We need a surface grinding machine for tool and die shops that flatten die plates and machine parts. They now send the larger plates out and wait a week. One person should set up a job, start it and let it grind to size. It has to take steel work of 400 x 1000 mm and 250 mm tall, held without clamps on top, and carry 500 kg including whatever holds the work. I want the table at 20 m/min or faster, one pass over a full-size face in under 4 minutes, size set in 0.01 mm steps, and faces flat within 0.01 mm in 300. It runs wet, two shifts a day, in gritty shops, and the setter must be able to wind the table by hand.

Customers keep their wheels (350 x 40 x 127, marked 35 m/s) and their fixtures for 14 mm T-slots, so both must fit. They have 400 V three-phase at 25 A, a 5 t crane, and 5.2 x 3.2 m of floor for the machine with everything at the ends of its travel. It has to meet EN ISO 16089, and an emergency stop must never let go of the work.

We'll build 120 a year, and each must cost us under 40,000 euros. We are a machine shop with sheet metal and assembly; castings come from a foundry. Our portal mill takes 3 m of length and our surface grinder 1.2 m, so please don't design anything that needs a bigger one.

# The design

## What the wheel and the load ask for

At 1450 rpm a 350 mm wheel runs at 26.6 m/s, below its 35 m/s mark. A 4 kW motor then gives 4000 / 26.6 = 150 N along the face. The push square to the face is some two to three times that, so I design for 500 N.

The table with its guards will weigh about 670 kg. With 500 kg on it, 1170 kg must reverse about every 3 s. The saddle adds about 650 kg. These masses are estimates.

## Choosing the layout and drives

| Choice | Taken | Alternative at the same duty | Why it loses |
|---|---|---|---|
| Cross motion | Table on a saddle, fixed column | Travelling column | Its bed would be 2.2 m long down to the floor; here a 2.2 m beam rides on a base 1.2 m wide, leaving room below for tank and cabinet |
| Table drive | Hydraulic cylinder | Ball screw, lead 20, 1000 rpm | Needs a servo of about 12 N m and a long screw kept free of grit: too much for the cost aim |
| Wheel drive | Four-pole motor, jaw coupling | Belt | The motor's speed already suits the wheel; a belt adds side pull |
| Height feed | Trapezoidal screw | Ball screw | The head would run down without a brake |
| Work holding | Electromagnetic chuck | Electro-permanent chuck | Dearer, though it would hold through a mains failure |

A base filled with mineral casting would damp better, but about 0.6 m³ adds 1.4 t and makes 5.1 t in all, too much for the 5 t crane. The base stays hollow, with 20 mm walls and 16 mm ribs.

## Keeping a long table on its ways

The stroke is 1130 mm, which carries the 1020 mm chuck 55 mm past the wheel's centre at each end. The table's vees are 1060 long, so they need 1060 + 1130 = 2190 mm of way. The saddle beam has 2220.

Covering those ways at both ends of the stroke takes a table reaching 1110 + 565 = 1675 mm from its middle. A casting that long would not fit the 3 m mill. The cast table is 2560 long, and sheet wings carry the cover out to 1745 each side.

PTFE-lined vees, held by weight, replace roller rails for cost and damping. Pressure on the table liners is about 0.14 MPa. At full stroke the combined centre of mass lies 1170 x 565 / 1820 = 363 mm off centre, inside the cross ways at 542.

Cross travel is 450 mm. The wheel's centre passes the chuck's edges by 29 and 15 mm. The saddle's vees overhang the base by up to 125 mm, so the base ways have lead-ins for the wipers.

## Table speed, reversal and winding by hand

A 50 mm bore with 25 mm rods at both ends has 1473 mm² either way. At 35 l/min that gives 396 mm/s, or 23.8 m/min; at 23 bar it gives 3.4 kN. Cross-port relief at 27 bar brakes the loaded table at about 3.4 m/s², and spears cushion the last 40 mm.

The pump puts in 583 cm³/s x 2.3 MPa = 1.34 kW. A 55 W/K cooler alone holds the oil within about 24 K of the room. The power pack stands apart, keeping that heat out of the base.

A rack pinion alone would move the table 113 mm a turn and need about 145 N on the handle. A 17:64 stage makes it 30 mm and about 38 N. The handwheel is pushed in 22 mm to mesh, and a spring withdraws it so that the powered table cannot spin it.

## Feeding down and across

The screw, Tr40x7, hangs from the head, and its nut turns in the base. Motor and hand shaft can therefore stay still. The lead angle is 3.5 degrees, so the thread holds while friction exceeds 0.06. Oiled bronze can come near that and the servo has no brake: the hold must be tested unpowered, and a brake added if the head creeps. The head's 2.6 kN or so outweighs the 500 N from the wheel and keeps the thread seated.

A 2:1 belt and 7:1 worm make one servo turn 0.5 mm; a 0.005 mm step is 3.6 degrees.

Across, a 32 x 5 ball screw carries a handwheel and a dial with 250 divisions of 0.02 mm. A 40 W gear motor drives it at 990 mm/min.

## Wheel, spindle and chuck

The spindle runs in two back-to-back pairs of 50 mm bearings, 396 mm apart. The front pair is fixed and the rear floats, so warming does not load them. The wheel sits 95 mm ahead of the front pair. A plain 50 mm shaft bends about 11 µm there under 500 N, so the cycle must end with spark-out passes.

Wheels stay balanced on their own hubs, which seat on a 1:5 taper. A diamond dresser mounted above the guard trues the wheel without disturbing the work. It follows the wheel down to 271 mm.

The chuck is 100 mm high, its face 16 mm steel bars, 28 mm at the two ends, between 4 mm brass strips. It is fed ahead of the contactors, so an emergency stop leaves it on.

## Pieces, materials and processes

| Pieces | Material | Process | What that asks |
|---|---|---|---|
| Base, column, saddle, table, wheelhead | GJL-300 | Full-mould casting, stress relief, portal milling | Hollow shapes without core boxes; saddle and base vees scraped, being beyond the grinder |
| Column ways | Tool steel O1 | Milled, hardened, ground | Separate 800 mm strips, which fit the grinder |
| Worm box, motor bell, pinion box | GJL-300 | Sand casting, machining | Draft and machining stock |
| Valve block, cylinder heads, dresser body | GJL-300 | Milled from continuous-cast bar | Plain blocks, no patterns |
| Spindle, feed screw | 31CrMoV9 | Turned, nitrided, ground | Grinding on the seats |
| Feed nut; worm | CuSn12; 16MnCr5 | Turned, teeth milled; turned, case-hardened, journals ground | Throated teeth for line contact |
| Chuck body and bars | S235, brass | Milled; sawn, soldered, ground | Coils potted in epoxy |
| Wheel guard | S235, 3 mm, back plate 4 mm | Laser, folding, welding | Open below |
| Tray, covers, cabinet | DC01, 2 mm | Laser, folding, some welding; louvred covers punched | One louvre size for all louvred covers, and no dedicated press tools at 120 a year |

Bought: motors, pumps, bearings, ball screw, valves, seals, hoses, scales, lubricator, magnetic drum and switchgear.

## Order of assembly

1. Fit the worm box, hand shaft and feed screw to the base.
2. Bolt on the column, hang the head, and add keepers, spindle cartridge and motor.
3. Fit cross screw and valves under the saddle, lower it, and bolt the nut bracket through the base's hand holes.
4. Add cylinder and pinion box, then table, chuck and tray.
5. Fit gutters, rear panels, guard, wheel and dresser.
6. Add cabinet, console, power pack and coolant unit; pipe and wire.
7. Lift the chuck off and grind the table's face, then refit the chuck and grind it in place.

## Check against the brief

| Target | Verdict |
|---|---|
| Work 400 x 1000, 250 tall | Met for size: chuck 406 x 1020, 295 mm clear under a new wheel. The chuck's pull isn't shown yet; it must be worked out and measured against the wheel's push and the table's braking |
| 500 kg on the table | Met for the ways: 0.14 MPa on the table liners and about 1 at the cross liners' worst corner, where filled PTFE takes several; the cross drive is to be tested, below. The chuck takes about 280 kg, so within 500 kg a solid full-size plate can be about 70 mm thick |
| 20 m/min | Met by calculation: 23.8 |
| Pass under 4 min | To be tested: 440 / 8 mm = 55 strokes of about 3 s, 2.8 min |
| Flat within 0.01 in 300 | To be tested |
| Grinds to size on its own | To be tested: controller, scales and powered feeds are fitted |
| 0.01 mm steps | To be tested: 0.005 is commanded, but the head must follow it on sliding ways |
| Customers' wheels, 14 mm T-slots | Met: 127 mm hub seat, 26.6 m/s and three 14 mm slots; fixtures go on the table with the chuck lifted off |
| Table wound by hand | Met by calculation: about 38 N at 0.05 friction, plus about 5 N for each 100 N of drag in the cylinder's seals |
| Wet work, two shifts | To be tested: wipers, covers and automatic oiling |
| 400 V, 25 A | Met: 18 A |
| 5 t crane | Met on the estimate of 3.7 t, without fluids |
| Floor 5.2 x 3.2 m | Met: about 4.62 x 2.53 m swept |
| Emergency stop holds the work | Met at the stop button, which leaves the chuck fed; the isolator's red and yellow handle also marks an emergency stop but cuts the chuck, so it must become black or grey before release |
| EN ISO 16089 | Not yet met: the wheel guard, its door and the chuck's supply are open points, below |
| 3 m mill, 1.2 m grinder | Met: longest casting 2560, column ways 800, chuck 1020; the table's face is ground on the machine itself, but for about 10 mm at each end |
| Under 40,000 euros at 120 a year | Not costed, which must be done before release; served by the hydraulic table, lined ways, standard motors and sheet parts without dedicated press tools |

Weak spots I must settle:

- A mains failure releases the chuck while the wheel coasts. Before the design is released, the chuck needs a standby supply that takes over without a gap and outlasts the coasting time, still to be measured.
- The guard door's switch cuts the drive, but nothing locks the door until the wheel stops. Before release it needs a lock that stays shut, even without current, until the wheel stands still.
- The guard, its band and door only 3 mm thick, also needs a burst assessment. Before release, band, door, back plate and all that fastens them must become as strong as it demands for a 350 mm wheel at full speed, which adds weight to the head.
- The cross motor gives about 1.8 kN. The loaded saddle needs 1.3 kN at 0.05 friction, but would pass the motor's rating above about 0.07. Friction must be measured on the loaded saddle, and a stronger motor fitted if it comes near that.
- The saddle beam bends as the table runs out, and the chuck's 275 W warms it. Both count against flatness. Before release the bending must be worked out and the warming measured; if they use up the 0.01 mm, the beam must be deeper or the chuck cooled.

The model doesn't yet include the changes needed before release: it has no standby supply for the chuck and no lock that holds the guard door shut until the wheel stops, and it still shows the guard with its 3 mm band and door, 4 mm back plate and present fastenings, and the isolator with its red and yellow handle.

design.py (build123d, millimetres) builds the pieces and their assembly, and ends with product, the parts list, where each made piece names the folder of its shop programs. Its other words: bodies: what moves as one, the first standing still; joins: how the copies of a body hold; joints: a tree, each at 0 in the pose drawn; stops: copies that meet at the end of a range; loops: pins that close a linkage; couples: gears, screws, belts and cables; springs: their two ends; cables: drawn only; order: each copy with the way it comes from, and how far; show: about six seconds of the product at work; along: threaded on before the wire is fixed; beside: lies by the product; slings: cloth or cord fast to two bodies; yearly: how many are made in a year; spec: the ratings, loads, sizes and flows of such a product; drives: what moves each axis; tools: tool points with their payload; unit: two parts of one bought reducer or screw; harnesses: wires and cables with their ends, holds and runs, cut to length; fills: oil, gas, sand, potting or vacuum in a vessel, not drawn. Part 1 of 12:

FILE: design.py
"""Saddle-type hydraulic surface grinder, table 406 x 1020.

x runs along the table, y toward the column, z up; the datum is on the floor under the middle of the base's front.
Each module lists its sizes and then its pieces. The fitting of all copies follows in the order of assembly, then
hoses and wiring, and the product.
"""

import math
from typing import NamedTuple

from build123d import *


SHEET = 2
PLAY, TIGHT = 0.05, 0.01  # a running fit and a light press fit, on the diameter
LINER = 1.5  # slideway strip
TAKE_UP = 3  # each way, in the slots of a motor that drives a belt

RIGHT, LEFT, BACK, FRONT, UP, DOWN = (1, 0, 0), (-1, 0, 0), (0, 1, 0), (0, -1, 0), (0, 0, 1), (0, 0, -1)
WAYS = {"X": RIGHT, "Y": BACK, "Z": UP}
SIDES = (-1, 1)
ZERO, ORIGIN, HALF_TURN = (0, 0, 0), Location(), Rot(0, 0, 180)
ADD, CUT = Mode.ADD, Mode.SUBTRACT

# ISO 261 coarse pitches, ISO 273 medium holes, and the pitches that a drill goes past a tap
PITCH = {3: 0.5, 4: 0.7, 5: 0.8, 6: 1, 8: 1.25, 10: 1.5, 12: 1.75, 16: 2, 20: 2.5, 24: 3}
CLEAR = {3: 3.4, 4: 4.5, 5: 5.5, 6: 6.6, 8: 9, 10: 11, 12: 13.5, 16: 17.5, 20: 22}
RUN_OUT = 3
# ISO 228 pipe threads
G_HALF, G_HALF_PITCH, G_THREE_QUARTERS = 20.96, 1.814, 26.44
# SAE A and DIN 6885 keys by shaft: width, height, depth in the shaft, depth in the hub
KEYS = {15.88: (3.97, 3.97, 2.2, 1.9), 16: (5, 5, 3, 2.3), 20: (6, 6, 3.5, 2.8), 28: (8, 7, 4, 3.3)}

IRON, MILD, DC01, C45 = "cast iron GJL-300", "mild steel S235", "steel DC01", "steel C45"
FREE_CUTTING, STAINLESS, ALUMINIUM = "free-cutting steel 11SMnPb30", "stainless steel 304", "aluminium 6061-T6"
GREY, DARK, RED = "#858283 paint", "#4c4b4f paint", "#e2312d paint"
BRIGHT, BLACKENED, ZINC, CHROME = "ground steel", "blackened steel", "zinc steel", "chrome"
BLACK, RUBBER = "black plastic", "black rubber"


# ---------------------------------------------------------------- Features


def sin(angle):
    return math.sin(math.radians(angle))


def cos(angle):
    return math.cos(math.radians(angle))


def tan(angle):
    return math.tan(math.radians(angle))


def spot(axis, u, v, w):
    """The point at w along an axis; u and v are the other two coordinates, in the order x, y, z."""
    return {"X": (w, u, v), "Y": (u, w, v), "Z": (u, v, w)}[axis]


def grid(xs, ys, zs):
    """Points from one value or several for each coordinate."""
    xs, ys, zs = [[c] if isinstance(c, (int, float)) else c for c in (xs, ys, zs)]
    return [(x, y, z) for x in xs for y in ys for z in zs]


def both(half, middle=0):
    return middle - half, middle + half


def row(first, pitch, count):
    return [first + pitch * k for k in range(count)]


def bolt_circle(axis, d, count, w, start=45, centre=(0, 0)):
    return [spot(axis, centre[0] + d / 2 * cos(a), centre[1] + d / 2 * sin(a), w) for a in row(start, 360 / count, count)]


def facing(point, way, across=None):
    """The place at a point whose z axis looks this way."""
    z = Vector(way).normalized()
    x = Vector(across or (BACK if abs(z.X) > 0.9 else RIGHT))
    return Plane(point, x - z * x.dot(z), z).location


def point_in(place, point):
    return tuple(round(c, 4) for c in (place * Pos(Vector(point))).position)


def turn(place, way):
    return tuple(round(c, 8) for c in (place * Pos(Vector(way))).position - place.position)


def against(way):
    return tuple(-c for c in way)


def rect(u0, u1, v0, v1, r=0):
    (u0, u1), (v0, v1) = sorted((u0, u1)), sorted((v0, v1))
    return [(u0, v0, r), (u1, v0, r), (u1, v1, r), (u0, v1, r)]


def symmetric(half):
    """Corners on the right, followed by their mirror images."""
    return [*half, *[(-c[0], *c[1:]) for c in half[::-1]]]


def regular(across_flats, count=6):
    r = across_flats / 2 / cos(180 / count)
    return [(r * cos(a), r * sin(a)) for a in row(90 + 180 / count, 360 / count, count)]


def outline(axis, corners, w=0):
    """A sketch square to an axis, from corners (u, v) or (u, v, radius)."""
    points, runs, edges = [Vector(spot(axis, c[0], c[1], w)) for c in corners], [], []
    for k, (p, corner) in enumerate(zip(points, corners)):
        a, b = (points[k - 1] - p).normalized(), (points[(k + 1) % len(points)] - p).normalized()
        r, half = sum(corner[2:]), a.get_angle(b) / 2
        runs.append([p + a * r / tan(half), p + (a + b).normalized() * (r / sin(half) - r), p + b * r / tan(half)] if r else [p])
    for run, following in zip(runs, runs[1:] + runs[:1]):
        if len(run) == 3:
            edges.append(Edge.make_three_point_arc(*run))
        if (following[0] - run[-1]).length > 1e-6:
            edges.append(Edge.make_line(run[-1], following[0]))
    return Face(Wire(edges))


def prism(axis, corners, start, end, mode=ADD, at=ORIGIN):
    extrude(at * outline(axis, corners, min(start, end)), abs(end - start), turn(at, WAYS[axis]), mode=mode)


def prisms(axis, outlines, start, end, mode=ADD, at=ORIGIN):
    extrude([at * outline(axis, corners, min(start, end)) for corners in outlines], abs(end - start), turn(at, WAYS[axis]), mode=mode)


def block(x0, x1, y0, y1, z0, z1, mode=ADD, at=ORIGIN):
    prism("Z", rect(x0, x1, y0, y1), z0, z1, mode, at)


def bosses(points, way, d, length, mode=ADD, at=ORIGIN):
    with Locations(*[at * facing(p, way) for p in points]):
        Cylinder(d / 2, length, align=(Align.CENTER, Align.CENTER, Align.MIN), mode=mode)


def drill(points, way, d, depth, at=ORIGIN):
    bosses(points, way, d, depth, CUT, at)


def slots(points, way, d, depth, along):
    for point in points:
        prism("Z", rect(*both(d / 2 + TAKE_UP), *both(d / 2), d / 2), 0, depth, CUT, facing(point, way, along))


def core_size(d, pitch):
    """The stock drill for a tapped hole."""
    return round(d - pitch + 0.001, 1) if d - pitch <= 13 else round(2 * (d - pitch)) / 2


def tap(points, way, d, depth, pitch=None, at=ORIGIN):
    pitch = pitch or PITCH[d]
    hole = steps(0, (d, depth), (core_size(d, pitch), depth + RUN_OUT * pitch))
    with Locations(*[at * facing(p, way) for p in points]):
        add(Solid.revolve(outline("Y", hole), 360, Axis.Z), mode=CUT)


def steps(start, *lengths, edge=0):
    """Corners (radius, place) of a stepped round, from each diameter and the place where it ends. edge: the chamfer at both ends, negative in a bore."""
    corners = []
    for d, end in lengths:
        corners += [(d / 2, corners[-1][1] if corners else start), (d / 2, end)]
    (first, _), (last, end) = corners[0], corners[-1]
    if edge:
        corners = [(first - edge, start), (first, start + abs(edge)), *corners[1:-1], (last, end - abs(edge)), (last - edge, end)]
    return [(0, start), *corners, (0, end)]


def turned(axis, profile, mode=ADD, at=ORIGIN):
    half = outline("Z", [(c[1], c[0], *c[2:]) for c in profile]) if axis == "X" else outline("Z" if axis == "Y" else "Y", profile)
    revolve(at * half, Axis(ZERO, WAYS[axis]).located(at), mode=mode)


def arc_slot(r, width, first, last, z0, z1):
    """Round the z axis, between two angles."""
    with BuildSketch(Plane.XY.offset(z0)) as slot:
        SlotArc(Edge.make_circle(r, start_angle=first, end_angle=last), width)
    extrude(slot.sketch, z1 - z0, UP, mode=CUT)


def keyseat(d, middle, length):
    """On top of a shaft that lies along y."""
    width, _, depth, _ = KEYS[d]
    prism("Z", rect(*both(width / 2), *both(length / 2, middle), width / 2), d / 2 - depth, d / 2, CUT)


def keyway(d, z0, z1):
    """On the +y side of a bore along z."""
    width, _, _, depth = KEYS[d]
    block(*both(width / 2), 0, d / 2 + depth, z0, z1, CUT)


def bent(points, d, radius, bore=0):
    """Round bar or tube through points."""
    with BuildLine() as line:
        FilletPolyline(*points, radius=radius)
    with BuildSketch(Plane(points[0], z_dir=Vector(points[1]) - Vector(points[0]))) as section:
        Circle(d / 2)
        if bore:
            Circle(bore / 2, mode=CUT)
    sweep(section.sketch, line.wire())


def folded(axis, line, start, end, t=SHEET, at=ORIGIN, r=1):
    """Sheet on the left of a line of corners (on its right if t is negative), bent at an inside radius of r thicknesses."""
    points, near, far = [Vector(p) for p in line], [], []
    ways = [(b - a).normalized() for a, b in zip(points, points[1:])]
    for p, a, b in zip(points, ways[:1] + ways, ways + ways[-1:]):
        q, bend = p + Vector(UP).cross(a + b) * t / (1 + a.dot(b)), a.cross(b).Z * t
        radii = (r + 1, r) if bend > 1e-6 else (r, r + 1) if bend < -1e-6 else (0, 0)
        near.append((p.X, p.Y, radii[0] * abs(t)))
        far.append((q.X, q.Y, radii[1] * abs(t)))
    prism(axis, near + far[::-1], start, end, at=at)


def pan(place, corners, depths, lips=None, t=SHEET):
    """A floor within corners that run anticlockwise, and a wall folded up from each side that has a depth. A lip turns inward, or outward if negative."""
    points, count = [Vector(c[:2]) for c in corners], len(corners)
    ways = [(points[(k + 1) % count] - p).normalized() for k, p in enumerate(points)]
    inset = [2 * t * bool(depth) for depth in depths]
    floor = [p + (ways[k] * inset[k - 1] - ways[k - 1] * inset[k]) / ways[k - 1].cross(ways[k]).Z for k, p in enumerate(points)]
    prism("Z", [(p.X, p.Y) for p in floor], 0, t, at=place)
    for k, (depth, lip) in enumerate(zip(depths, lips or [0] * count)):
        if depth:
            following = (k + 1) % count
            side, length = place * facing(floor[k], UP, ways[k]), (floor[following] - floor[k]).length
            first, last = [(t - 0.15) * tan(ways[k].get_angle(ways[n]) / 2) * bool(depths[n]) for n in (k - 1, following)]
            folded("X", [(1, 0), (-2 * t, 0), (-2 * t, 3 * t)], 0, length, -t, side)
            block(-first, length + last, -2 * t, -t, 2 * t, depth - 2 * t * bool(lip), at=side)
            if lip:
                short, top = lip * (lip > 0 and k % 2), depth - t * (lip < 0)
                folded("X", [(-2 * t, depth - 3 * t), (-2 * t, top), (lip - 2 * t, top)], short, length - short, -t, side)


LOUVRE = (75, 16, 7)


def louvres(points, out):
    """Pressed outward from points on the outer skin; they open downward."""
    length, width, height = LOUVRE
    with BuildPart() as hood:
        prism("X", [(-width / 2, 0), (width / 2, 0), (-width / 2, height)], *both(length / 2))
        prism("Y", symmetric([(length / 2, 0), (length / 2 - height, height)]), *both(width / 2), Mode.INTERSECT)
    for sunk, mode in ((0, ADD), (SHEET, CUT)):
        with Locations(*[facing(p, out, Vector(UP).cross(Vector(out))) * Pos(0, 0, -sunk) for p in points]):
            add(hood.part, mode=mode)


def gear(module, teeth, helix=0, backlash=0.2):
    """The section of a 20 degree involute gear, with a gap on +x."""
    r = module * teeth / 2 / cos(helix)
    base, root, tip = r * math.cos(math.atan(tan(20) / cos(helix))), r - 1.25 * module, r + module

    def involute(radius):
        angle = math.acos(min(1, base / radius))
        return math.degrees(math.tan(angle) - angle)

    def flank(middle, side, radius):
        angle = middle + side * (90 / teeth - math.degrees(backlash / 2 / r) + involute(r) - involute(radius))
        return Vector(radius * cos(angle), radius * sin(angle))

    radii, edges = row(max(base, root), (tip - max(base, root)) / 4, 5), []
    for middle in row(180 / teeth, 360 / teeth, teeth):
        rising, falling = [[flank(middle, side, radius) for radius in [root] * (root < base) + radii] for side in SIDES]
        edges += [Edge.make_spline(rising), Edge.make_line(rising[-1], falling[-1]), Edge.make_spline(falling[::-1])]
        edges.append(Edge.make_line(falling[0], flank(middle + 360 / teeth, -1, root)))
    return Face(Wire(edges))


# ---------------------------------------------------------------- The parts list

PARTS = {}


def title(make):
    return make.__name__.removeprefix("make_").replace("_", " ").capitalize()


def made(material, finish, **more):
    """Enters a piece that the shop makes, under its function's name."""

    def enter(make):
        PARTS[title(make)] = {"folder": make.__name__.removeprefix("make_"), "material": material, "finish": finish, **more}
        return make

    return enter


def bought(what, material, finish, grams, **more):
    """Enters a piece that is bought."""

    def enter(make):
        PARTS[title(make)] = {"bought": what, "material": material, "finish": finish, "grams": grams, **more}
        return make

    return enter


def female(points, way, d, depth, pitch=None, at=ORIGIN):
    ends = [(point_in(at, p), point_in(at, Vector(p) + Vector(way) * depth)) for p in points]
    return [{"male": False, "d": d, "pitch": pitch or PITCH[d], "from": a, "to": b} for a, b in ends]


def male(*sizes, **more):
    return [thread | {"male": True} for thread in female(*sizes, **more)]


# ---------------------------------------------------------------- Fasteners

CAP, BUTTON, HEX, SET = "Cap screw", "Button screw", "Hex bolt", "Set screw"
STANDARDS = {CAP: "ISO4762", BUTTON: "ISO7380", HEX: "ISO4017", SET: "ISO4026", "Nut": "ISO4032", "Washer": "ISO7089"}
CAP_HEADS = {3: (5.5, 2.5), 4: (7, 3), 5: (8.5, 4), 6: (10, 5), 8: (13, 6), 10: (16, 8), 12: (18, 10), 16: (24, 14)}  # diameter, key
BUTTON_KEYS = {3: 2, 4: 2.5, 5: 3, 6: 4, 8: 5}
HEXAGONS = {4: (7, 2.8, 3.2), 5: (8, 3.5, 4.7), 6: (10, 4, 5.2), 8: (13, 5.3, 6.8), 10: (16, 6.4, 8.4), 16: (24, 10, 14.8), 20: (30, 12.5, 18), 24: (36, 15, 21.5)}  # flats, head, nut
WASHERS = {6: (6.4, 12, 1.6), 12: (13, 24, 2.5)}
COUNTERBORES = {4: 8, 5: 10, 6: 11, 8: 15, 10: 18, 12: 20}
CLINCH_NUTS = {4: (5.4, 7.9), 5: (6.4, 8.7)}  # shank, body


class Screws(NamedTuple):
    """A pattern of like screws. spots: under their heads; grip: what they pass before their thread; sunk: the depth of the counterbore."""

    kind: str
    d: int
    length: int
    spots: list
    way: tuple
    grip: float = 0
    sunk: float = 0

    def along(self, distance):
        return [tuple(Vector(p) + Vector(self.way) * distance) for p in self.spots]

    def mouths(self):
        return self.along(self.grip)

    def thread_depth(self):
        return math.ceil(self.length - self.grip + 1.5 * PITCH[self.d])

    def counterbore(self):
        return COUNTERBORES[self.d]

    def clear(self, at=ORIGIN):
        drill(self.spots, self.way, CLEAR[self.d], self.grip, at)
        if self.sunk:
            drill(self.along(-self.sunk), self.way, self.counterbore(), self.sunk, at)

    def tap(self, at=ORIGIN):
        tap(self.mouths(), self.way, self.d, self.thread_depth(), at=at)

    def clinch(self, at=ORIGIN, t=SHEET):
        drill(self.mouths(), self.way, CLINCH_NUTS[self.d][0], t, at)

    def threads(self, at=ORIGIN):
        return female(self.mouths(), self.way, self.d, self.thread_depth(), at=at)

    def moved(self, *places):
        return self._replace(spots=[point_in(at, p) for at in places for p in self.spots], way=turn(places[0], self.way))


def shank(d, length):
    turned("Z", [(0, -length), (d / 2 - 0.6, -length), (d / 2, 0.6 - length), (d / 2, 0), (0, 0)])


def make_cap_screw(d, length):
    head, key = CAP_HEADS[d]
    with BuildPart() as screw:
        shank(d, length)
        turned("Z", [(0, 0), (head / 2, 0), (head / 2, 0.9 * d), (head / 2 - 0.1 * d, d), (0, d)])
        prism("Z", regular(key), 0.45 * d, d, CUT)
    return screw.part


def make_button_screw(d, length):
    r, height = (0.95 if d < 6 else 0.875) * d, 0.55 * d
    with BuildPart() as screw:
        shank(d, length)
        turned("Z", [(0, 0), (r, 0), (r, 0.15 * height), (0.75 * r, 0.75 * height, d / 2), (0.45 * r, height), (0, height)])
        prism("Z", regular(BUTTON_KEYS[d]), 0.3 * height, height, CUT)
    return screw.part


def make_hex_bolt(d, length):
    flats, head, _ = HEXAGONS[d]
    with BuildPart() as bolt:
        shank(d, length)
        prism("Z", regular(flats), 0, head)
    return bolt.part


def make_set_screw(d, length):
    with BuildPart() as screw:
        shank(d, length)
        prism("Z", regular(d / 2), -d / 2, 0, CUT)
    return screw.part


def make_nut(d):
    flats, _, height = HEXAGONS[d]
    with BuildPart() as nut:
        prism("Z", regular(flats), 0, height)
        Hole(d / 2)
    return nut.part


def nylon_insert_nut(d, overall):
    flats, _, height = HEXAGONS[d]
    with BuildPart() as nut:
        prism("Z", regular(flats), 0, height)
        turned("Z", [(0, height), (0.47 * flats, height), (0.47 * flats, overall, 0.07 * flats), (0, overall)])
        Hole(d / 2)
    return nut.part


def clinch_nut(d):
    shank_d, body = CLINCH_NUTS[d]
    with BuildPart() as nut:
        turned("Z", steps(-0.9, (shank_d, 0), (body, 2)))
        Hole(d / 2)
    return nut.part


@bought("CLINCH M4", C45, ZINC, 0.6)
def make_sheet_nut():
    return clinch_nut(4)


@bought("CLINCH M5", C45, ZINC, 0.7)
def make_plate_nut():
    return clinch_nut(5)


def ring(bore, outside, height):
    with BuildPart() as piece:
        with BuildSketch():
            Circle(outside / 2)
            Circle(bore / 2, mode=CUT)
        extrude(amount=height)
    return piece.part


def make_washer(d):
    return ring(*WASHERS[d])


def dowel(d, length):
    with BuildPart() as pin:
        turned("Z", steps(0, (d, length), edge=0.4))
    return pin.part


def parallel_key(d, middle, length):
    width, height, depth, _ = KEYS[d]
    with BuildPart() as key:
        prism("Z", rect(*both(width / 2), *both(length / 2, middle), width / 2), d / 2 - depth, d / 2 - depth + height)
    return key.part


def o_ring(bore, cord):
    with BuildPart() as seal:
        Torus((bore + cord) / 2, cord / 2)
    return seal.part


def lip_seal(bore, outside, width):
    """Its lips look toward -z."""
    a, b = bore / 2, outside / 2
    with BuildPart() as seal:
        turned("Z", [(a - 0.2, 0), (a + 1.2, 0), (a + 1.6, width / 2), (b - 1.6, width / 2), (b - 1.2, 0), (b + 0.1, 0), (b, width), (a + 0.2, width)])
    return seal.part


# ---------------------------------------------------------------- Standard units that several modules share


def outer_ring(bore, outside, width):
    """Of an angular contact bearing whose back lies on z = 0."""
    mean, ball = (bore + outside) / 4, 0.29 * (outside - bore)
    with BuildPart() as race:
        turned("Z", steps(0, (outside, width), edge=0.6))
        turned("Z", steps(0, (2 * mean + 0.4 * ball, width / 2), (2 * mean + 0.9 * ball, width)), CUT)
        with Locations((0, 0, width / 2)):
            Torus(mean, ball / 2 + 0.02, mode=CUT)
    return race.part


def inner_ring(bore, outside, width, balls):
    """With its balls and their cage."""
    mean, ball = (bore + outside) / 4, 0.29 * (outside - bore)
    with BuildPart() as race:
        turned("Z", steps(0, (2 * mean - 0.6 * ball, width)))
        turned("Z", steps(0, (bore, width), edge=-0.6), CUT)
        turned("Z", rect(*both(0.12 * ball, mean), *both(0.4 * width, width / 2)))
        with Locations((0, 0, width / 2)), PolarLocations(mean, balls):
            Sphere(ball / 2)
    return race.part


# HTD 5M drives, 2 : 1
BELT_W, BELT_T, BELT_PITCH, SMALL_TEETH, LARGE_TEETH = 15, 1.8, 5, 24, 48
PULLEY_HUB, PULLEY_L = 10, 30


def pulley_radius(teeth):
    return (BELT_PITCH * teeth / math.pi - 1.14) / 2


def pulley_screw(bore):
    return Screws(SET, 6, 8, [(0, bore / 2 + 8, PULLEY_HUB / 2)], FRONT)


def pulley(teeth, bore):
    r = pulley_radius(teeth)
    with BuildPart() as wheel:
        with BuildSketch(Plane.XY.offset(PULLEY_HUB)):
            Circle(r)
            with PolarLocations(r - 0.6, teeth):
                Circle(1.5, mode=CUT)
        extrude(amount=PULLEY_L - PULLEY_HUB)
        bosses(grid(0, 0, (PULLEY_HUB, PULLEY_L - 1.5)), UP, 2 * r + 6, 1.5)
        bosses([ZERO], UP, bore + 16, PULLEY_HUB)
        Hole(bore / 2)
        pulley_screw(bore).tap()
    return wheel.part


def belt(centres):
    """Round the large pulley at the origin and the small one on +x."""
    large, small = pulley_radius(LARGE_TEETH), pulley_radius(SMALL_TEETH)
    lean = math.degrees(math.asin((large - small) / centres))
    with BuildPart() as band:
        for more, mode in ((BELT_T, ADD), (0, CUT)):
            a, b = [[(x + (r + more) * sin(lean), s * (r + more) * cos(lean)) for s in SIDES] for x, r in ((0, large), (centres, small))]
            with BuildSketch(Plane.XY.offset((PULLEY_HUB + PULLEY_L - BELT_W) / 2)):
                with BuildLine():
                    ThreePointArc(a[0], (-large - more, 0), a[1])
                    Line(a[1], b[1])
                    ThreePointArc(b[1], (centres + small + more, 0), b[0])
                    Line(b[0], a[0])
                make_face()
            extrude(amount=BELT_W, dir=UP, mode=mode)
    return band.part


@bought("timing pulley HTD 5M, 48 teeth, bore 20", ALUMINIUM, "aluminium", 240, threads=pulley_screw(20).threads())
def make_large_pulley():
    return pulley(LARGE_TEETH, 20)


@bought("timing pulley HTD 5M, 24 teeth, bore 15", ALUMINIUM, "aluminium", 60, threads=pulley_screw(15).threads())
def make_small_pulley():
    return pulley(SMALL_TEETH, 15)


# Jaw coupling size 28
JAW_D, JAW_HUB, JAW_GAP, JAW_BORE = 65, 35, 20, 30


def jaw_screw(bore):
    return Screws(SET, 8, 16, [(0, -bore / 2 - 16, -JAW_HUB / 2)], BACK, bore / 2 + 16 - JAW_D / 2)


def jaws(first, z0, z1, mode):
    prisms("Z", [[(r * cos(a + s * 15), r * sin(a + s * 15)) for r, s in ((19, -1), (40, -1), (40, 1), (19, 1))] for a in row(first, 90, 4)], z0, z1, mode)


def jaw_hub(bore):
    with BuildPart() as hub:
        jaws(22.5, 0, JAW_GAP - 2, ADD)
        bosses([ZERO], UP, JAW_D, JAW_GAP, Mode.INTERSECT)
        bosses([ZERO], DOWN, JAW_D, JAW_HUB)
        Hole(bore / 2)
        keyway(bore, -JAW_HUB, 0)
        jaw_screw(bore).tap()
    return hub.part


@bought("jaw coupling hub size 28, bore 28", ALUMINIUM, "aluminium", 290, threads=jaw_screw(28).threads())
def make_coupling_hub():
    return jaw_hub(28)


@bought("jaw coupling spider size 28, 92 Shore A", "rubber PU", "#d9822b plastic", 25)
def make_coupling_spider():
    with BuildPart() as spider:
        bosses([(0, 0, 0.1)], UP, JAW_D - 1, JAW_GAP - 0.2)
        Hole(JAW_BORE / 2)
        jaws(22.5, 0, JAW_GAP, CUT)
        jaws(-22.5, 0, JAW_GAP, CUT)
    return spider.part


class Motor(NamedTuple):
    """An IEC flange motor with a 28 x 60 shaft: the flange's seat is on z = 0, the shaft points up, the terminal box toward +x."""

    flange: int
    spigot: int
    circle: int
    body: int
    length: int
    entry: int = -1

    def socket(self):
        """Where the cable enters the terminal box, from -y or +y."""
        return self.body / 2 + 45, 68 * self.entry, -110


def iec_motor(size):
    r = size.body / 2
    with BuildPart() as motor:
        turned("Z", steps(-size.length, (size.body + 36, 85 - size.length), (size.body, -45), (size.flange * 0.6, -12), (size.flange, 0), (size.spigot, 3.5), edge=1))
        with BuildSketch(Plane.XY.offset(-60)), PolarLocations(r + 5, 24):
            Rectangle(22, 4)  # cooling fins
        extrude(amount=145 - size.length)
        drill(bolt_circle("Z", size.body + 36, 4, -46), DOWN, 34, size.length - 131)
        prism("X", rect(-50, 50, -160, -60, 8), r - 15, r + 72)
        bosses([size.socket()], (0, -size.entry, 0), 26, 18)
        for inner in row(20, 16, 5):  # grille of the fan cowl
            turned("Z", rect(inner, inner + 9, -size.length, 3 - size.length), CUT)
        drill([(0, 0, 4)], DOWN, 30 + PLAY, 64)
    return motor.part


def iec_shaft():
    width, height, depth, _ = KEYS[28]
    with BuildPart() as shaft:
        turned("Z", steps(-60, (30, 0), (28, 60), edge=1))
        prism("Y", rect(*both(width / 2), 8, 56, width / 2), 14 - depth, 14 - depth + height)
    return shaft.part


# Gear motors with a 90 square gearhead
GEARHEAD, GEARHEAD_L, GEAR_MOTOR_L, GEARHEAD_SPIGOT = 90, 55, 180, 34
GEAR_MOTOR_SCREWS = Screws(CAP, 6, 14, bolt_circle("Z", 104, 4, 0), DOWN)
GEAR_MOTOR_SOCKET = (0, 65, -150)


def gear_motor():
    with BuildPart() as motor:
        prism("Z", rect(*both(GEARHEAD / 2), *both(GEARHEAD / 2), 4), -GEARHEAD_L, 0)
        bosses([(0, 0, -GEARHEAD_L)], DOWN, 84, 80)
        prism("Z", rect(*both(GEARHEAD / 2), *both(GEARHEAD / 2), 28), -GEAR_MOTOR_L, -130)
        fillet(motor.edges().group_by(Axis.Z)[0], 6)
        prism("Y", rect(-27, 27, -132, -75, 5), 30, 85)
        prism("Y", rect(-28, 28, -133, -74, 6), 78, 85)
        bosses(grid(both(21), 85, both(22, -103.5)), BACK, 6, 1.5)
        bosses([GEAR_MOTOR_SOCKET], UP, 22, 18)
        bosses(bolt_circle("Z", 104, 4, -GEARHEAD_L), DOWN, 11, 5)  # through bolts
        bosses([(-GEARHEAD / 2 - 2, 0, -142)], RIGHT, 7, GEARHEAD + 4)
        for inner in row(8, 8, 3):  # grille of the fan cowl
            turned("Z", rect(inner, inner + 5, -GEAR_MOTOR_L, 3 - GEAR_MOTOR_L), CUT)
        prisms("Z", [rect(-30, 30, -1.5, 1.5), rect(-1.5, 1.5, -30, 30)], -GEAR_MOTOR_L, 3 - GEAR_MOTOR_L)
        bosses([ZERO], UP, GEARHEAD_SPIGOT, 2.5)
        drill([(0, 0, 3)], DOWN, 15 + PLAY, 33)
        GEAR_MOTOR_SCREWS.tap()
    return motor.part


def plain_shaft(d, start, end):
    with BuildPart() as shaft:
        turned("Z", steps(start, (d, end), edge=0.5))
    return shaft.part


SENSOR_L = 40


@bought("inductive sensor M12x1, PNP, 24 V, 4 mm range, with lead", "brass C360", CHROME, 25, threads=male([ZERO], DOWN, 12, SENSOR_L, 1))
def make_proximity_switch():
    """Its sensing face is on z = 0."""
    return plain_shaft(12, -SENSOR_L, 0)


@bought("fail-safe inductive sensor M12x1, PL d, two safe outputs, 24 V, 1 to 4 mm window, with lead", "brass C360", CHROME, 30, threads=male([ZERO], DOWN, 12, SENSOR_L, 1))
def make_guard_switch():
    return plain_shaft(12, -SENSOR_L, 0)


@bought("sensor lock nut M12x1", "brass C360", CHROME, 4, threads=female([ZERO], UP, 12, 4, 1))
def make_sensor_nut():
    with BuildPart() as nut:
        prism("Z", regular(17), 0, 4)
        Hole(6)
    return nut.part


OIL_FITTING_L = 16


@bought("compression fitting M8x1 for 4 mm tube, with metering jet", "brass C360", "brass", 9, threads=male([ZERO], DOWN, 8, 7, 1))
def make_oil_fitting():
    with BuildPart() as fitting:
        turned("Z", steps(-7, (8, OIL_FITTING_L), edge=0.5))
        prism("Z", regular(10), 0, 10)
        turned("Z", steps(-7, (2.5, 6), (4, OIL_FITTING_L)), CUT)
    return fitting.part


HINGE_D, HINGE_L = 14, 35


def hinge_half(way, leaf):
    """The lower half has the pin. The leaf runs along y, and its welding face looks toward +x."""
    with BuildPart() as half:
        bosses([ZERO], way, HINGE_D - 0.6, HINGE_L)
        block(2, HINGE_D / 2, math.copysign(0.2, leaf), leaf, 0, way[2] * HINGE_L)
        if way == DOWN:
            bosses([ZERO], UP, 8, 22)
        else:
            drill([ZERO], UP, 8.1, 24)
    return half.part


# Cable glands: thread and bore by size
GLAND_SIZES, GLAND_L, GLAND_THREAD, GLAND_PITCH = {"Mini": (16, 5.6), "Small": (20, 10), "Large": (25, 17)}, 24, 9, 1.5
GLANDS = {}


class Gland(NamedTuple):
    """In sheet it has a nut; a thicker wall is tapped."""

    size: str
    at: tuple
    out: tuple
    wall: float = SHEET

    def thread(self):
        return GLAND_SIZES[self.size][0]

    def cut(self):
        drill([self.at], against(self.out), self.thread() + 0.5 * (self.wall == SHEET), self.wall)


def gland(size):
    d, bore = GLAND_SIZES[size]
    with BuildPart() as body:
        turned("Z", [(0, -GLAND_THREAD), (d / 2, -GLAND_THREAD), (d / 2, 0), (d / 2 + 1.5, 0), (d / 2 + 1.5, GLAND_L, 3), (0, GLAND_L)])
        prism("Z", regular(d + 4), 0, 5)
        prism("Z", regular(d + 4), 10, 19)
        Hole(bore / 2)
    return body.part


def gland_nut(d):
    with BuildPart() as nut:
        prism("Z", regular(d + 6), 0, 6)
        Hole(d / 2)
    return nut.part


@bought("cable gland M16 x 1.5, nylon", "PA6", BLACK, 9, threads=male([ZERO], DOWN, 16, GLAND_THREAD, GLAND_PITCH))
def make_mini_gland():
    return gland("Mini")


@bought("gland nut M16 x 1.5", "PA6", BLACK, 1.5, threads=female([ZERO], UP, 16, 6, GLAND_PITCH))
def make_mini_gland_nut():
    return gland_nut(16)


@bought("cable gland M20 x 1.5, nylon", "PA6", BLACK, 13, threads=male([ZERO], DOWN, 20, GLAND_THREAD, GLAND_PITCH))
def make_small_gland():
    return gland("Small")


@bought("gland nut M20 x 1.5", "PA6", BLACK, 2, threads=female([ZERO], UP, 20, 6, GLAND_PITCH))
def make_small_gland_nut():
    return gland_nut(20)


@bought("cable gland M25 x 1.5, nylon", "PA6", BLACK, 17, threads=male([ZERO], DOWN, 25, GLAND_THREAD, GLAND_PITCH))
def make_large_gland():
    return gland("Large")


@bought("gland nut M25 x 1.5", "PA6", BLACK, 3, threads=female([ZERO], UP, 25, 6, GLAND_PITCH))
def make_large_gland_nut():
    return gland_nut(25)


COOLANT_HOSE_D, HOSE_D, OIL_LINE_D = 21, 20.4, 4  # braided PVC DN16, EN 854 2TE DN12 (58 bar, bends to R70), nylon 4 x 2.5
P_CLIP_SCREW = Screws(BUTTON, 6, 12, [(0, -20, 3)], DOWN, 3)
P_CLIP_EYE = (0, 0, COOLANT_HOSE_D / 2 + P_CLIP_SCREW.grip)
TWIN_CLAMP_SCREW, TWIN_CLAMP_EYES = Screws(HEX, 8, 45, [(0, 0, 36)], DOWN, 36), grid(0, both(18), 18)


@bought("rubber-lined P-clip DIN 3016, 21 x 15", MILD, ZINC, 16)
def make_hose_clip():
    r = P_CLIP_EYE[2]
    with BuildPart() as clip:
        prism("X", [(-28, 0), (r, 0, r), (r, 2 * r, r), (-r, 2 * r, r), (-r, P_CLIP_SCREW.grip, 1), (-28, P_CLIP_SCREW.grip)], -7.5, 7.5)
        drill([(-7.5, 0, r)], RIGHT, COOLANT_HOSE_D - 0.4, 15)
        P_CLIP_SCREW.clear()
    return clip.part


@bought("twin clamp DIN 3015-3, group 3, 20, with cover plate", "PP", "#2f7d4f plastic", 85)
def make_twin_clamp():
    with BuildPart() as clamp:
        prism("Z", rect(-15, 15, -33.5, 33.5, 3), 0, TWIN_CLAMP_SCREW.grip)
        drill([(-15, y, z) for _, y, z in TWIN_CLAMP_EYES], RIGHT, 20, 30)
        TWIN_CLAMP_SCREW.clear()
    return clamp.part


# ---------------------------------------------------------------- Main sizes

BASE_W, BASE_D, BASE_TOP, FOOT = 1200, 985, 720, 10
TAIL_W, TAIL_END, TAIL_TOP = 470, 1345, 800
COLUMN_W, COLUMN_Y, COLUMN_TOP = 460, 970, 1886
SADDLE_Y, SADDLE_Z, DECK = 90, 735, 878
TABLE_X, TABLE_Y, TABLE_TOP, WORK_L, WORK_W = -80, 538, 1020, 1020, 406
SPINDLE_Z = 1444
STROKE, CROSS_RANGE, LIFT_RANGE = 1130, (-325, 125), (-250, 146)
TABLE_RANGE = both(STROKE / 2, -TABLE_X)
HEAD, TABLE = Pos(0, 0, SPINDLE_Z), Pos(TABLE_X, TABLE_Y, 0)


# ---------------------------------------------------------------- Down feed: servo, belt 2 : 1, worm 7 : 1, a nut that turns on a Tr40x7 screw

FEED_Y, FEED_Z, FEED_ANGLE = 1160, 628, 21.5
FEED_SCREW_D, FEED_PITCH = 40, 7  # DIN 103
WORM_MODULE, WORM_STARTS, WORM_D, WORM_L, WHEEL_TEETH, WHEEL_FACE = 3, 4, 44, 56, 28, 24
WHEEL_HELIX = math.degrees(math.asin(WORM_STARTS * WORM_MODULE / WORM_D))
WORM_WHEEL_D = WHEEL_TEETH * WORM_MODULE / cos(WHEEL_HELIX)
WORM_LEAD, WORM_FLANK = math.pi * WORM_D * tan(WHEEL_HELIX), tan(20) / cos(WHEEL_HELIX)
WORM_X = (WORM_D + WORM_WHEEL_D) / 2
WHEEL_RIM, THROAT_R = WORM_WHEEL_D / 2 + 1.5 * WORM_MODULE, WORM_D / 2 - WORM_MODULE
FEED = Pos(0, FEED_Y, FEED_Z) * Rot(0, 0, FEED_ANGLE)
WORM = FEED * Pos(WORM_X, 0, 0)

WORM_BEARING, THRUST_BEARING, HAND_BEARING = (20, 47, 14), (50, 70, 14), (20, 42, 12)  # 7204, 51110, 6004
JOURNAL, WORM_SHOULDER, WORM_ENDS, WORM_FLAT = 20 + TIGHT, 55, (-115, 118), 9
WORM_FLATS = [(-112, -98), (86, 98)]
WORM_PROFILE = steps(WORM_ENDS[0], (20 - TIGHT, -70), (JOURNAL, -WORM_SHOULDER), (27, WORM_SHOULDER), (JOURNAL, 70), (20 - TIGHT, WORM_ENDS[1]), edge=1)
WORM_SEAT, THRUST_SEAT, SHIMMED_SEAT = WORM_BEARING[1] - 3 * TIGHT, THRUST_BEARING[1] - 2 * TIGHT, WORM_BEARING[1] + TIGHT  # P7, N7 and H7
NUT_HUB, NUT_NECK, NUT_BODY, NUT_Z = 50, 55, 25, (-55, 60)
NUT_OIL_Z, OIL_WAY, OIL_GALLERY = 51, 4, 5
NUT_GROOVE = (NUT_NECK - 3, *both(OIL_GALLERY / 2, NUT_OIL_Z))
NUT_STEPS = [(NUT_HUB + 3 * TIGHT, -NUT_BODY), (68, NUT_BODY), (NUT_NECK, NUT_GROOVE[1]), NUT_GROOVE[::2], (NUT_NECK, NUT_Z[1])]
FEED_NUT_PROFILE = [(FEED_SCREW_D / 2, NUT_Z[0]), *steps(NUT_Z[0], *NUT_STEPS, edge=1)[1:-1], (FEED_SCREW_D / 2, NUT_Z[1])]
WORM_BOX_X, WORM_BOX_Y, WORM_BOX_Z, WORM_BOX_STOCK, WORM_LID_TOP = (-70, 116), 72, (-50, 45), 3, 57
WHEEL_ROOM, WORM_ROOM, WORM_FLOOR = 100, rect(*both(28, WORM_X), -42, 42, 11), -29.5
WORM_LID = rect(WORM_BOX_X[0] + 2, WORM_BOX_X[1] - 2, *both(WORM_BOX_Y), 6)
SERVO_PLATE_Y, SERVO_SPIGOT, BELT_CENTRES, FEED_BELT_Y = (52, WORM_BOX_Y, 85), 58 - PLAY, 110.9, 87
SERVO_SEAT, WORM_BEARING_END, WORM_SHIM = 70.1, WORM_SHOULDER + WORM_BEARING[2], 1
SHAFT_SLEEVE_Y, SQUARE, SLEEVE_SQUARE = (-145, -116, -92), 14, 14.1
FEED_BOSS_Y, FEED_CAP_D, FEED_SPIGOT = -1302, 128, 116
HAND_SHAFT_Y = (FEED_BOSS_Y - 62, -120)
SQUARES_Y = [(HAND_SHAFT_Y[0], HAND_SHAFT_Y[0] + 30), (HAND_SHAFT_Y[1] - 32, HAND_SHAFT_Y[1])]
SLIDE_H, LUG_T, LUG_ROOT, LUG_W, LUG_SEAT_Y = 360, 24, 45, 100, FEED_Y - 35
LUG_Z = SPINDLE_Z - SLIDE_H / 2
FEED_SCREW_L, FEED_THREAD_END, FEED_SCREW_TOP = LUG_Z - FEED_Z - NUT_Z[0] + LIFT_RANGE[1], FEED_Z + NUT_Z[1] - LIFT_RANGE[0] - LUG_Z, LUG_T + 30.5
FEED_SCREW_PROFILE = steps(-FEED_SCREW_L, (FEED_SCREW_D, FEED_THREAD_END), (50, 0), (25, LUG_T - 6), (24, FEED_SCREW_TOP), edge=1.5)

WORM_BOX_SCREWS = Screws(CAP, 10, 90, grid((-50, 6), both(60), 24), DOWN, 74, 21)
WORM_LID_SCREWS = Screws(CAP, 6, 25, grid(-22, both(60), WORM_LID_TOP) + grid(104, both(25), WORM_LID_TOP), DOWN, 12)
WORM_CAP_SCREWS = Screws(CAP, 6, 25, bolt_circle("Y", 64, 4, -86, centre=(WORM_X, 0)), BACK, 14)
SERVO_PLATE_SCREWS = Screws(CAP, 6, 25, grid(both(31, WORM_X), SERVO_PLATE_Y[2], both(34)), FRONT, 13)
SERVO_SCREWS = Screws(CAP, 6, 35, bolt_circle("Y", 90, 4, WORM_BOX_Y - 8, centre=(WORM_X, -BELT_CENTRES)), BACK, 21)  # servo 80 flange
SLEEVE_SCREWS = Screws(SET, 6, 8, [(0, -105, -WORM_FLAT - 8)], UP, -1)
RETAINER_SCREWS = Screws(BUTTON, 5, 10, bolt_circle("Y", 60, 3, FEED_BOSS_Y - 17, 90), BACK, 3)
FEED_CAP_SCREW = Screws(SET, 6, 8, [(0, FEED_BOSS_Y - 7, -FEED_SPIGOT / 2 - 8)], UP, 2)
STOP_WASHER = (CLEAR[12], 48, 10)
STOP_SCREW = Screws(CAP, 12, 30, [(0, 0, -FEED_SCREW_L - STOP_WASHER[2])], UP, STOP_WASHER[2])
NIPPLE_AT, FEED_OIL_PORT = (WORM_X, 0, WORM_LID_TOP), (WORM_LID[0][0], 0, NUT_OIL_Z)
SERVO = facing((WORM_X, WORM_BOX_Y, -BELT_CENTRES), BACK)
SERVO_SOCKETS = grid(0, 52, (-60, -118))


def worm_box_casting():
    (left, right), (low, high) = WORM_BOX_X, WORM_BOX_Z
    with BuildPart() as casting:
        extrude(outline("Z", rect(left, right, *both(WORM_BOX_Y + WORM_BOX_STOCK + 2), 4), low - WORM_BOX_STOCK), high - low + 2 * WORM_BOX_STOCK, taper=1.2)
    return casting.part


@made(IRON, GREY)
def make_worm_box():
    low, high = WORM_BOX_Z
    with BuildPart() as box:
        add(worm_box_casting())
        block(*WORM_BOX_X, *both(WORM_BOX_Y), low, high, Mode.INTERSECT)
        turned("Z", steps(low, (NUT_HUB + 2 * PLAY, -NUT_BODY - THRUST_BEARING[2]), (THRUST_SEAT, -NUT_BODY), (WHEEL_ROOM, high)), CUT)
        prism("Z", WORM_ROOM, WORM_FLOOR, high, CUT)
        drill([(WORM_X, -40, 0)], FRONT, SHIMMED_SEAT, 40)
        drill([(WORM_X, WORM_BOX_Y, 0)], FRONT, SERVO_SPIGOT + PLAY, 44)
        WORM_BOX_SCREWS.clear()
        for screws in (WORM_LID_SCREWS, WORM_CAP_SCREWS, SERVO_PLATE_SCREWS):
            screws.tap()
    return box.part


def worm_wheel_gap(z, backlash=0.1):
    """The room that the worm sweeps out of its wheel at this height, about +x."""
    r, wheel, twist = WORM_D / 2, WORM_WHEEL_D / 2, WORM_LEAD / 2 / math.pi
    deepest = math.sqrt((r + 1.25 * WORM_MODULE) ** 2 - z**2)

    def contact(u, side):
        """u: from the worm's axis toward the wheel's. The flanks touch where their normal passes through the pitch point."""
        radius = math.hypot(u, z)
        flank = side * (WORM_LEAD / WORM_STARTS / 4 + backlash / 2 - (radius - r) * WORM_FLANK) + twist * math.atan2(z, u)
        touch = (u - r) / (side * WORM_FLANK * u / radius + twist * z / radius**2)
        return Vector(WORM_X - u, touch, z).rotate(Axis.Z, math.degrees((flank - touch) / wheel))

    left, right = [[contact(u, side) for u in row(deepest, (WORM_X - WHEEL_RIM - deepest) / 5, 6)] for side in SIDES]
    middle = (left[0] + right[0]) / 2
    root = Vector(middle.X, middle.Y).normalized() * (WORM_X - deepest) + Vector(0, 0, z)
    return Wire([Edge.make_spline(left), Edge.make_line(left[-1], right[-1]), Edge.make_spline(right[::-1]), Edge.make_three_point_arc(right[0], root, left[0])])


@made("bronze CuSn12", "bronze", threads=female([(0, 0, NUT_Z[0])], UP, FEED_SCREW_D, NUT_Z[1] - NUT_Z[0], FEED_PITCH))
def make_feed_nut():
    """Its throated teeth wrap the worm and bear on lines."""
    gap = Solid.make_loft([worm_wheel_gap(z) for z in row(-WHEEL_FACE / 2 - 1, (WHEEL_FACE + 2) / 6, 7)])
    with BuildPart() as nut:
        Cylinder(WHEEL_RIM, WHEEL_FACE)
        Torus(WORM_X, THROAT_R, mode=CUT)
        with PolarLocations(0, WHEEL_TEETH):
            add(gap, mode=CUT)
        Hole(NUT_HUB / 2)
        turned("Z", FEED_NUT_PROFILE)
        drill([(-NUT_NECK / 2, 0, NUT_OIL_Z)], RIGHT, OIL_WAY, NUT_NECK)  # from the oil groove to the thread
    return nut.part


@made("case-hardening steel 16MnCr5", BRIGHT)
def make_worm():
    pitch, root, tip = WORM_LEAD / WORM_STARTS, WORM_D / 2 - 1.25 * WORM_MODULE, WORM_D / 2 + WORM_MODULE
    gap = [(r, s * (pitch / 4 + 0.05 + (r - WORM_D / 2) * WORM_FLANK)) for r, s in ((root, -1), (tip + 0.5, -1), (tip + 0.5, 1), (root, 1))]
    groove = Solid.sweep(outline("Y", gap), Edge.make_helix(WORM_LEAD, WORM_LEAD, WORM_D / 2), is_frenet=True)
    with BuildPart() as worm:
        Cylinder(tip, WORM_L, rotation=(0, 0, 45))
        for z in row(-7.5 * pitch, pitch, 11):
            with Locations((0, 0, z)):
                add(groove, mode=CUT)
        turned("Z", WORM_PROFILE)
        prisms("X", [rect(WORM_FLAT, 11, *ends) for ends in WORM_FLATS], -10, 10, CUT)
    return worm.part


@made(C45, BLACKENED)
def make_worm_cap():
    with BuildPart() as cap:
        turned("Y", steps(-86, (80, -WORM_BOX_Y), (WORM_BEARING[1] - 2 * PLAY, -WORM_BEARING_END - WORM_SHIM), edge=0.5))
        turned("Y", steps(-86, (35, -79), (21, -74), (40, -69)), CUT)
        WORM_CAP_SCREWS.clear(Pos(-WORM_X, 0, 0))
    return cap.part


@bought("shim rings DIN 988, 37 x 47, a pack of about 1, chosen to take the end float out of the worm", "spring steel", BRIGHT, 5)
def make_worm_shim():
    return ring(37, WORM_BEARING[1] - 2 * PLAY, WORM_SHIM)


@made(C45, BLACKENED)
def make_servo_plate():
    front, shoulder, back = SERVO_PLATE_Y
    with BuildPart() as plate:
        prism("Y", rect(*both(43, WORM_X), -BELT_CENTRES - 44, 44, 6), shoulder, back)
        bosses([(WORM_X, front, 0)], BACK, SERVO_SPIGOT, shoulder - front)
        turned("Y", steps(front, (WORM_SEAT, 69), (40, 73), (21, 78), (35, back)), CUT, Pos(WORM_X, 0, 0))
        slots([(WORM_X, shoulder, -BELT_CENTRES)], BACK, SERVO_SEAT, back - shoulder, UP)
        slots(SERVO_SCREWS.mouths(), FRONT, CLEAR[SERVO_SCREWS.d], back - shoulder, UP)
        SERVO_PLATE_SCREWS.clear()
    return plate.part


@made(IRON, GREY)
def make_worm_lid():
    with BuildPart() as lid:
        prism("Z", WORM_LID, WORM_BOX_Z[1], WORM_LID_TOP)
        turned("Z", steps(NUT_BODY + PLAY, (WHEEL_ROOM - 2 * PLAY, WORM_BOX_Z[1])))
        Hole(NUT_NECK / 2 + PLAY)
        WORM_LID_SCREWS.clear()
        tap([NIPPLE_AT], DOWN, 6, 12)
        tap([FEED_OIL_PORT], RIGHT, 8, 10, 1)
        drill([FEED_OIL_PORT], RIGHT, OIL_GALLERY, -FEED_OIL_PORT[0])
    return lid.part


@made(C45, BLACKENED)
def make_shaft_sleeve():
    front, middle, back = SHAFT_SLEEVE_Y
    with BuildPart() as sleeve:
        turned("Y", steps(front, (36, back), edge=1))
        drill([(0, middle, 0)], BACK, 20 + 2 * TIGHT, back - middle)
        block(*both(SLEEVE_SQUARE / 2), front, middle, *both(SLEEVE_SQUARE / 2), CUT)
        SLEEVE_SCREWS.tap()
    return sleeve.part


@made(C45, BRIGHT)
def make_hand_shaft():
    front, back = HAND_SHAFT_Y
    with BuildPart() as shaft:
        turned("Y", steps(front, (19.9, FEED_BOSS_Y - 15), (JOURNAL, FEED_BOSS_Y - 2), (25, back)))
        for angle in row(0, 90, 4):
            prisms("X", [rect(*ends, SQUARE / 2, 15) for ends in SQUARES_Y], -15, 15, CUT, Rot(0, angle, 0))
    return shaft.part


@made(MILD, ZINC)
def make_bearing_retainer():
    with BuildPart() as plate:
        turned("Y", rect(18, 39, FEED_BOSS_Y - 17, FEED_BOSS_Y - 14))
        RETAINER_SCREWS.clear()
    return plate.part


@made(ALUMINIUM, GREY)
def make_feed_cap():
    with BuildPart() as cap:
        turned("Y", [(0, FEED_BOSS_Y - 82), (FEED_CAP_D / 2, FEED_BOSS_Y - 82, 4), (FEED_CAP_D / 2, FEED_BOSS_Y), (0, FEED_BOSS_Y)])
        drill([(0, FEED_BOSS_Y, 0)], FRONT, FEED_SPIGOT + 2 * PLAY, 76)
        FEED_CAP_SCREW.tap()
    return cap.part

@made("nitriding steel 31CrMoV9", BRIGHT, threads=male([(0, 0, -FEED_SCREW_L)], UP, FEED_SCREW_D, FEED_SCREW_L + FEED_THREAD_END, FEED_PITCH))
def make_feed_screw():
    with BuildPart() as screw:
        turned("Z", FEED_SCREW_PROFILE)
        STOP_SCREW.tap()
    return screw.part


@made(C45, BLACKENED)
def make_stop_washer():
    return ring(*STOP_WASHER)


@bought("ISO7040 M24", MILD, ZINC, 130)
def make_lug_nut():
    return nylon_insert_nut(24, 28.7)


@bought("axial ball bearing 50 x 70 x 14, series 511", "bearing steel 100Cr6", BRIGHT, 60)
def make_thrust_housing_washer():
    with BuildPart() as washer:
        turned("Z", rect(26, THRUST_BEARING[1] / 2, 0, 4.5))
        with Locations((0, 0, 7)):
            Torus(30, 3.52, mode=CUT)
    return washer.part


@bought("axial ball bearing 50 x 70 x 14, series 511", "bearing steel 100Cr6", BRIGHT, 100)
def make_thrust_shaft_washer():
    with BuildPart() as washer:
        turned("Z", rect(THRUST_BEARING[0] / 2, 34.5, 9.5, THRUST_BEARING[2]))
        with Locations((0, 0, 7)), PolarLocations(30, 18):
            Sphere(3.5)
    return washer.part


@bought("angular contact bearing 7204, 20 x 47 x 14", "bearing steel 100Cr6", BRIGHT, 50)
def make_worm_bearing_outer():
    return outer_ring(*WORM_BEARING)


@bought("angular contact bearing 7204, 20 x 47 x 14", "bearing steel 100Cr6", BRIGHT, 60)
def make_worm_bearing_inner():
    return inner_ring(*WORM_BEARING, 10)


@bought("sealed ball bearing 6004-2RS, 20 x 42 x 12", "bearing steel 100Cr6", BRIGHT, 45)
def make_hand_bearing_outer():
    return ring(27.1, *HAND_BEARING[1:])


@bought("sealed ball bearing 6004-2RS, 20 x 42 x 12", "bearing steel 100Cr6", BRIGHT, 24)
def make_hand_bearing_inner():
    return ring(HAND_BEARING[0], 27, HAND_BEARING[2])


@bought("rotary shaft seal DIN 3760, 20 x 35 x 7", "rubber NBR", RUBBER, 7)
def make_worm_seal():
    return lip_seal(20, 35, 7)


@bought("grease nipple DIN 71412 A, M6", MILD, ZINC, 3, threads=male([ZERO], DOWN, 6, 5.5))
def make_grease_nipple():
    with BuildPart() as nipple:
        shank(6, 5.5)
        prism("Z", regular(7), 0, 3)
        turned("Z", [(0, 3), (2.3, 3), (2.3, 6), (3.5, 7.5, 1), (2, 10), (0, 10)])
        Hole(0.75)
    return nipple.part


@bought("AC servo motor 80 flange, 230 V 750 W, 2.4 N m, with encoder", ALUMINIUM, "black paint", 2800)
def make_servo_motor():
    with BuildPart() as motor:
        prism("Z", rect(-40, 40, -40, 40, 4), -8, 0)
        prism("Z", symmetric([(22, -40), (22, -22, 6), (40, -22), (40, 22), (22, 22, 6), (22, 40)]), -135, -8)
        bosses([ZERO], UP, 70, 3)
        bosses(SERVO_SOCKETS, FRONT, 20, 13)
        drill([(0, 0, 3)], DOWN, 19 + PLAY, 43)
        SERVO_SCREWS.clear(SERVO.inverse())
    return motor.part


@bought("AC servo motor 80 flange, 230 V 750 W, 2.4 N m, with encoder", C45, BRIGHT, 180)
def make_servo_shaft():
    return plain_shaft(19, -40, 40)


@bought("timing pulley HTD 5M, 24 teeth, bore 19", ALUMINIUM, "aluminium", 55, threads=pulley_screw(19).threads())
def make_servo_pulley():
    return pulley(SMALL_TEETH, 19)


@bought("timing belt HTD 405-5M-15", "rubber CR", RUBBER, 24, flexible=True)
def make_feed_belt():
    return belt(BELT_CENTRES)


# ---------------------------------------------------------------- Wheelhead and spindle, about the spindle's height

WAY_X, WAY_Y, WAY_Z = (90, 150), (1030, 1060), (990, 1790)
NOSE_Y, SLIDE_FRONT, BARREL, HEAD_BORE, DRESSER_Z = 510, 975, 160, 110, 195
SLIDE_FACE, TONGUE_X, KEEPER_Y, KEEPER_T, KEEPER_X = WAY_Y[0] - LINER, WAY_X[0] - 0.03, WAY_Y[1] + 0.03, 20, (58, 116)
GIB_L, GIB_TAPER, GIB_POCKET, GIB_Y = 340, 0.02, (25, 20), 1044.5  # 10 of travel take up 0.2
WIPER_T, WIPER_Z = 5, (SLIDE_H / 2 - 12, SLIDE_H / 2)
OIL_X, OIL_Y, OIL_Z = 120, 1010, 140
OIL_HOLE, KEEPER_INLET_X, KEEPER_OIL_X, SIDE_OIL_Y = 3, 63, 103, 1053
KEEPER_GROOVE, GIB_OIL_SLOT = rect(*both(2, KEEPER_OIL_X), *both(OIL_Z + 10), 2), rect(*both(2.5, SIDE_OIL_Y), OIL_Z - 3, OIL_Z + 13, 2.5)
EYE_AT, PEDESTAL_W = (0, 850, 145), 110
HEAD_CLIP = facing((-PEDESTAL_W / 2, 618, 188), LEFT, (0, -sin(25), cos(25)))

SPINDLE_BEARING, SPINDLE_BEARINGS = (50, 80, 16), (524, 920)  # 7010 P4, two pairs
PAIR = 2 * SPINDLE_BEARING[2]
SPINDLE_SEATS = [(y, y + PAIR) for y in SPINDLE_BEARINGS]
NOSE_THREAD_Y, NOSE_TAPER, LOCK_THREAD_Y = (390, 412), [(19, 412), (25, 472)], (952, 970)  # taper 1 : 5
SPINDLE_END, SPINDLE_KEY, SPINDLE_MOTOR_Y = 1040, (28, 1022, 28), 1120
SPINDLE_PROFILE = [
    *[(0, NOSE_THREAD_Y[0]), (10.5, NOSE_THREAD_Y[0]), (12, NOSE_THREAD_Y[0] + 1.5), (12, NOSE_THREAD_Y[1]), NOSE_TAPER[0]],
    *steps(472, (50, 482), (58, 524), (50 + TIGHT, 556), (49.8, 920), (50 + TIGHT, 952), (50, 970), (40, SPINDLE_END - JAW_HUB), (28, SPINDLE_END))[1:],
]
SLEEVE_D, SLEEVE_FLANGE, SLEEVE_Y = HEAD_BORE - 0.03, 138, (498, 980)
SLEEVE_BORES = [(80 - TIGHT, 556), (70, 918), (80 + TIGHT, SLEEVE_Y[1])]
CAP_T, LABYRINTH, FRONT_CAP_BORE, REAR_CAP_BORE = 14, (2, 2), 58.6, 40.6
FRONT_GROOVES, REAR_GROOVES = row(509, 4, 3), row(982, 4, 3)
CAP_NOSE, CAP_NOSE_Y, CAP_GUTTER, CAP_LIP = 76, 475.5, (68, 480, SLEEVE_Y[0] - CAP_T), (50.6, 481)
DRAIN_GROOVE, CAP_DRAIN = (68, 488, 493), ([(0, 490.5, -54.5)], UP, 4, 22)
SPINDLE_MOTOR = Motor(flange=250, spigot=180, circle=215, body=180, length=325)  # IEC 112 B5
BELL_FOOT, BELL_BARREL, BELL_BORE, BELL_STOCK, BELL_SOLE = 14, 110, 84, 2.5, (56, 95)
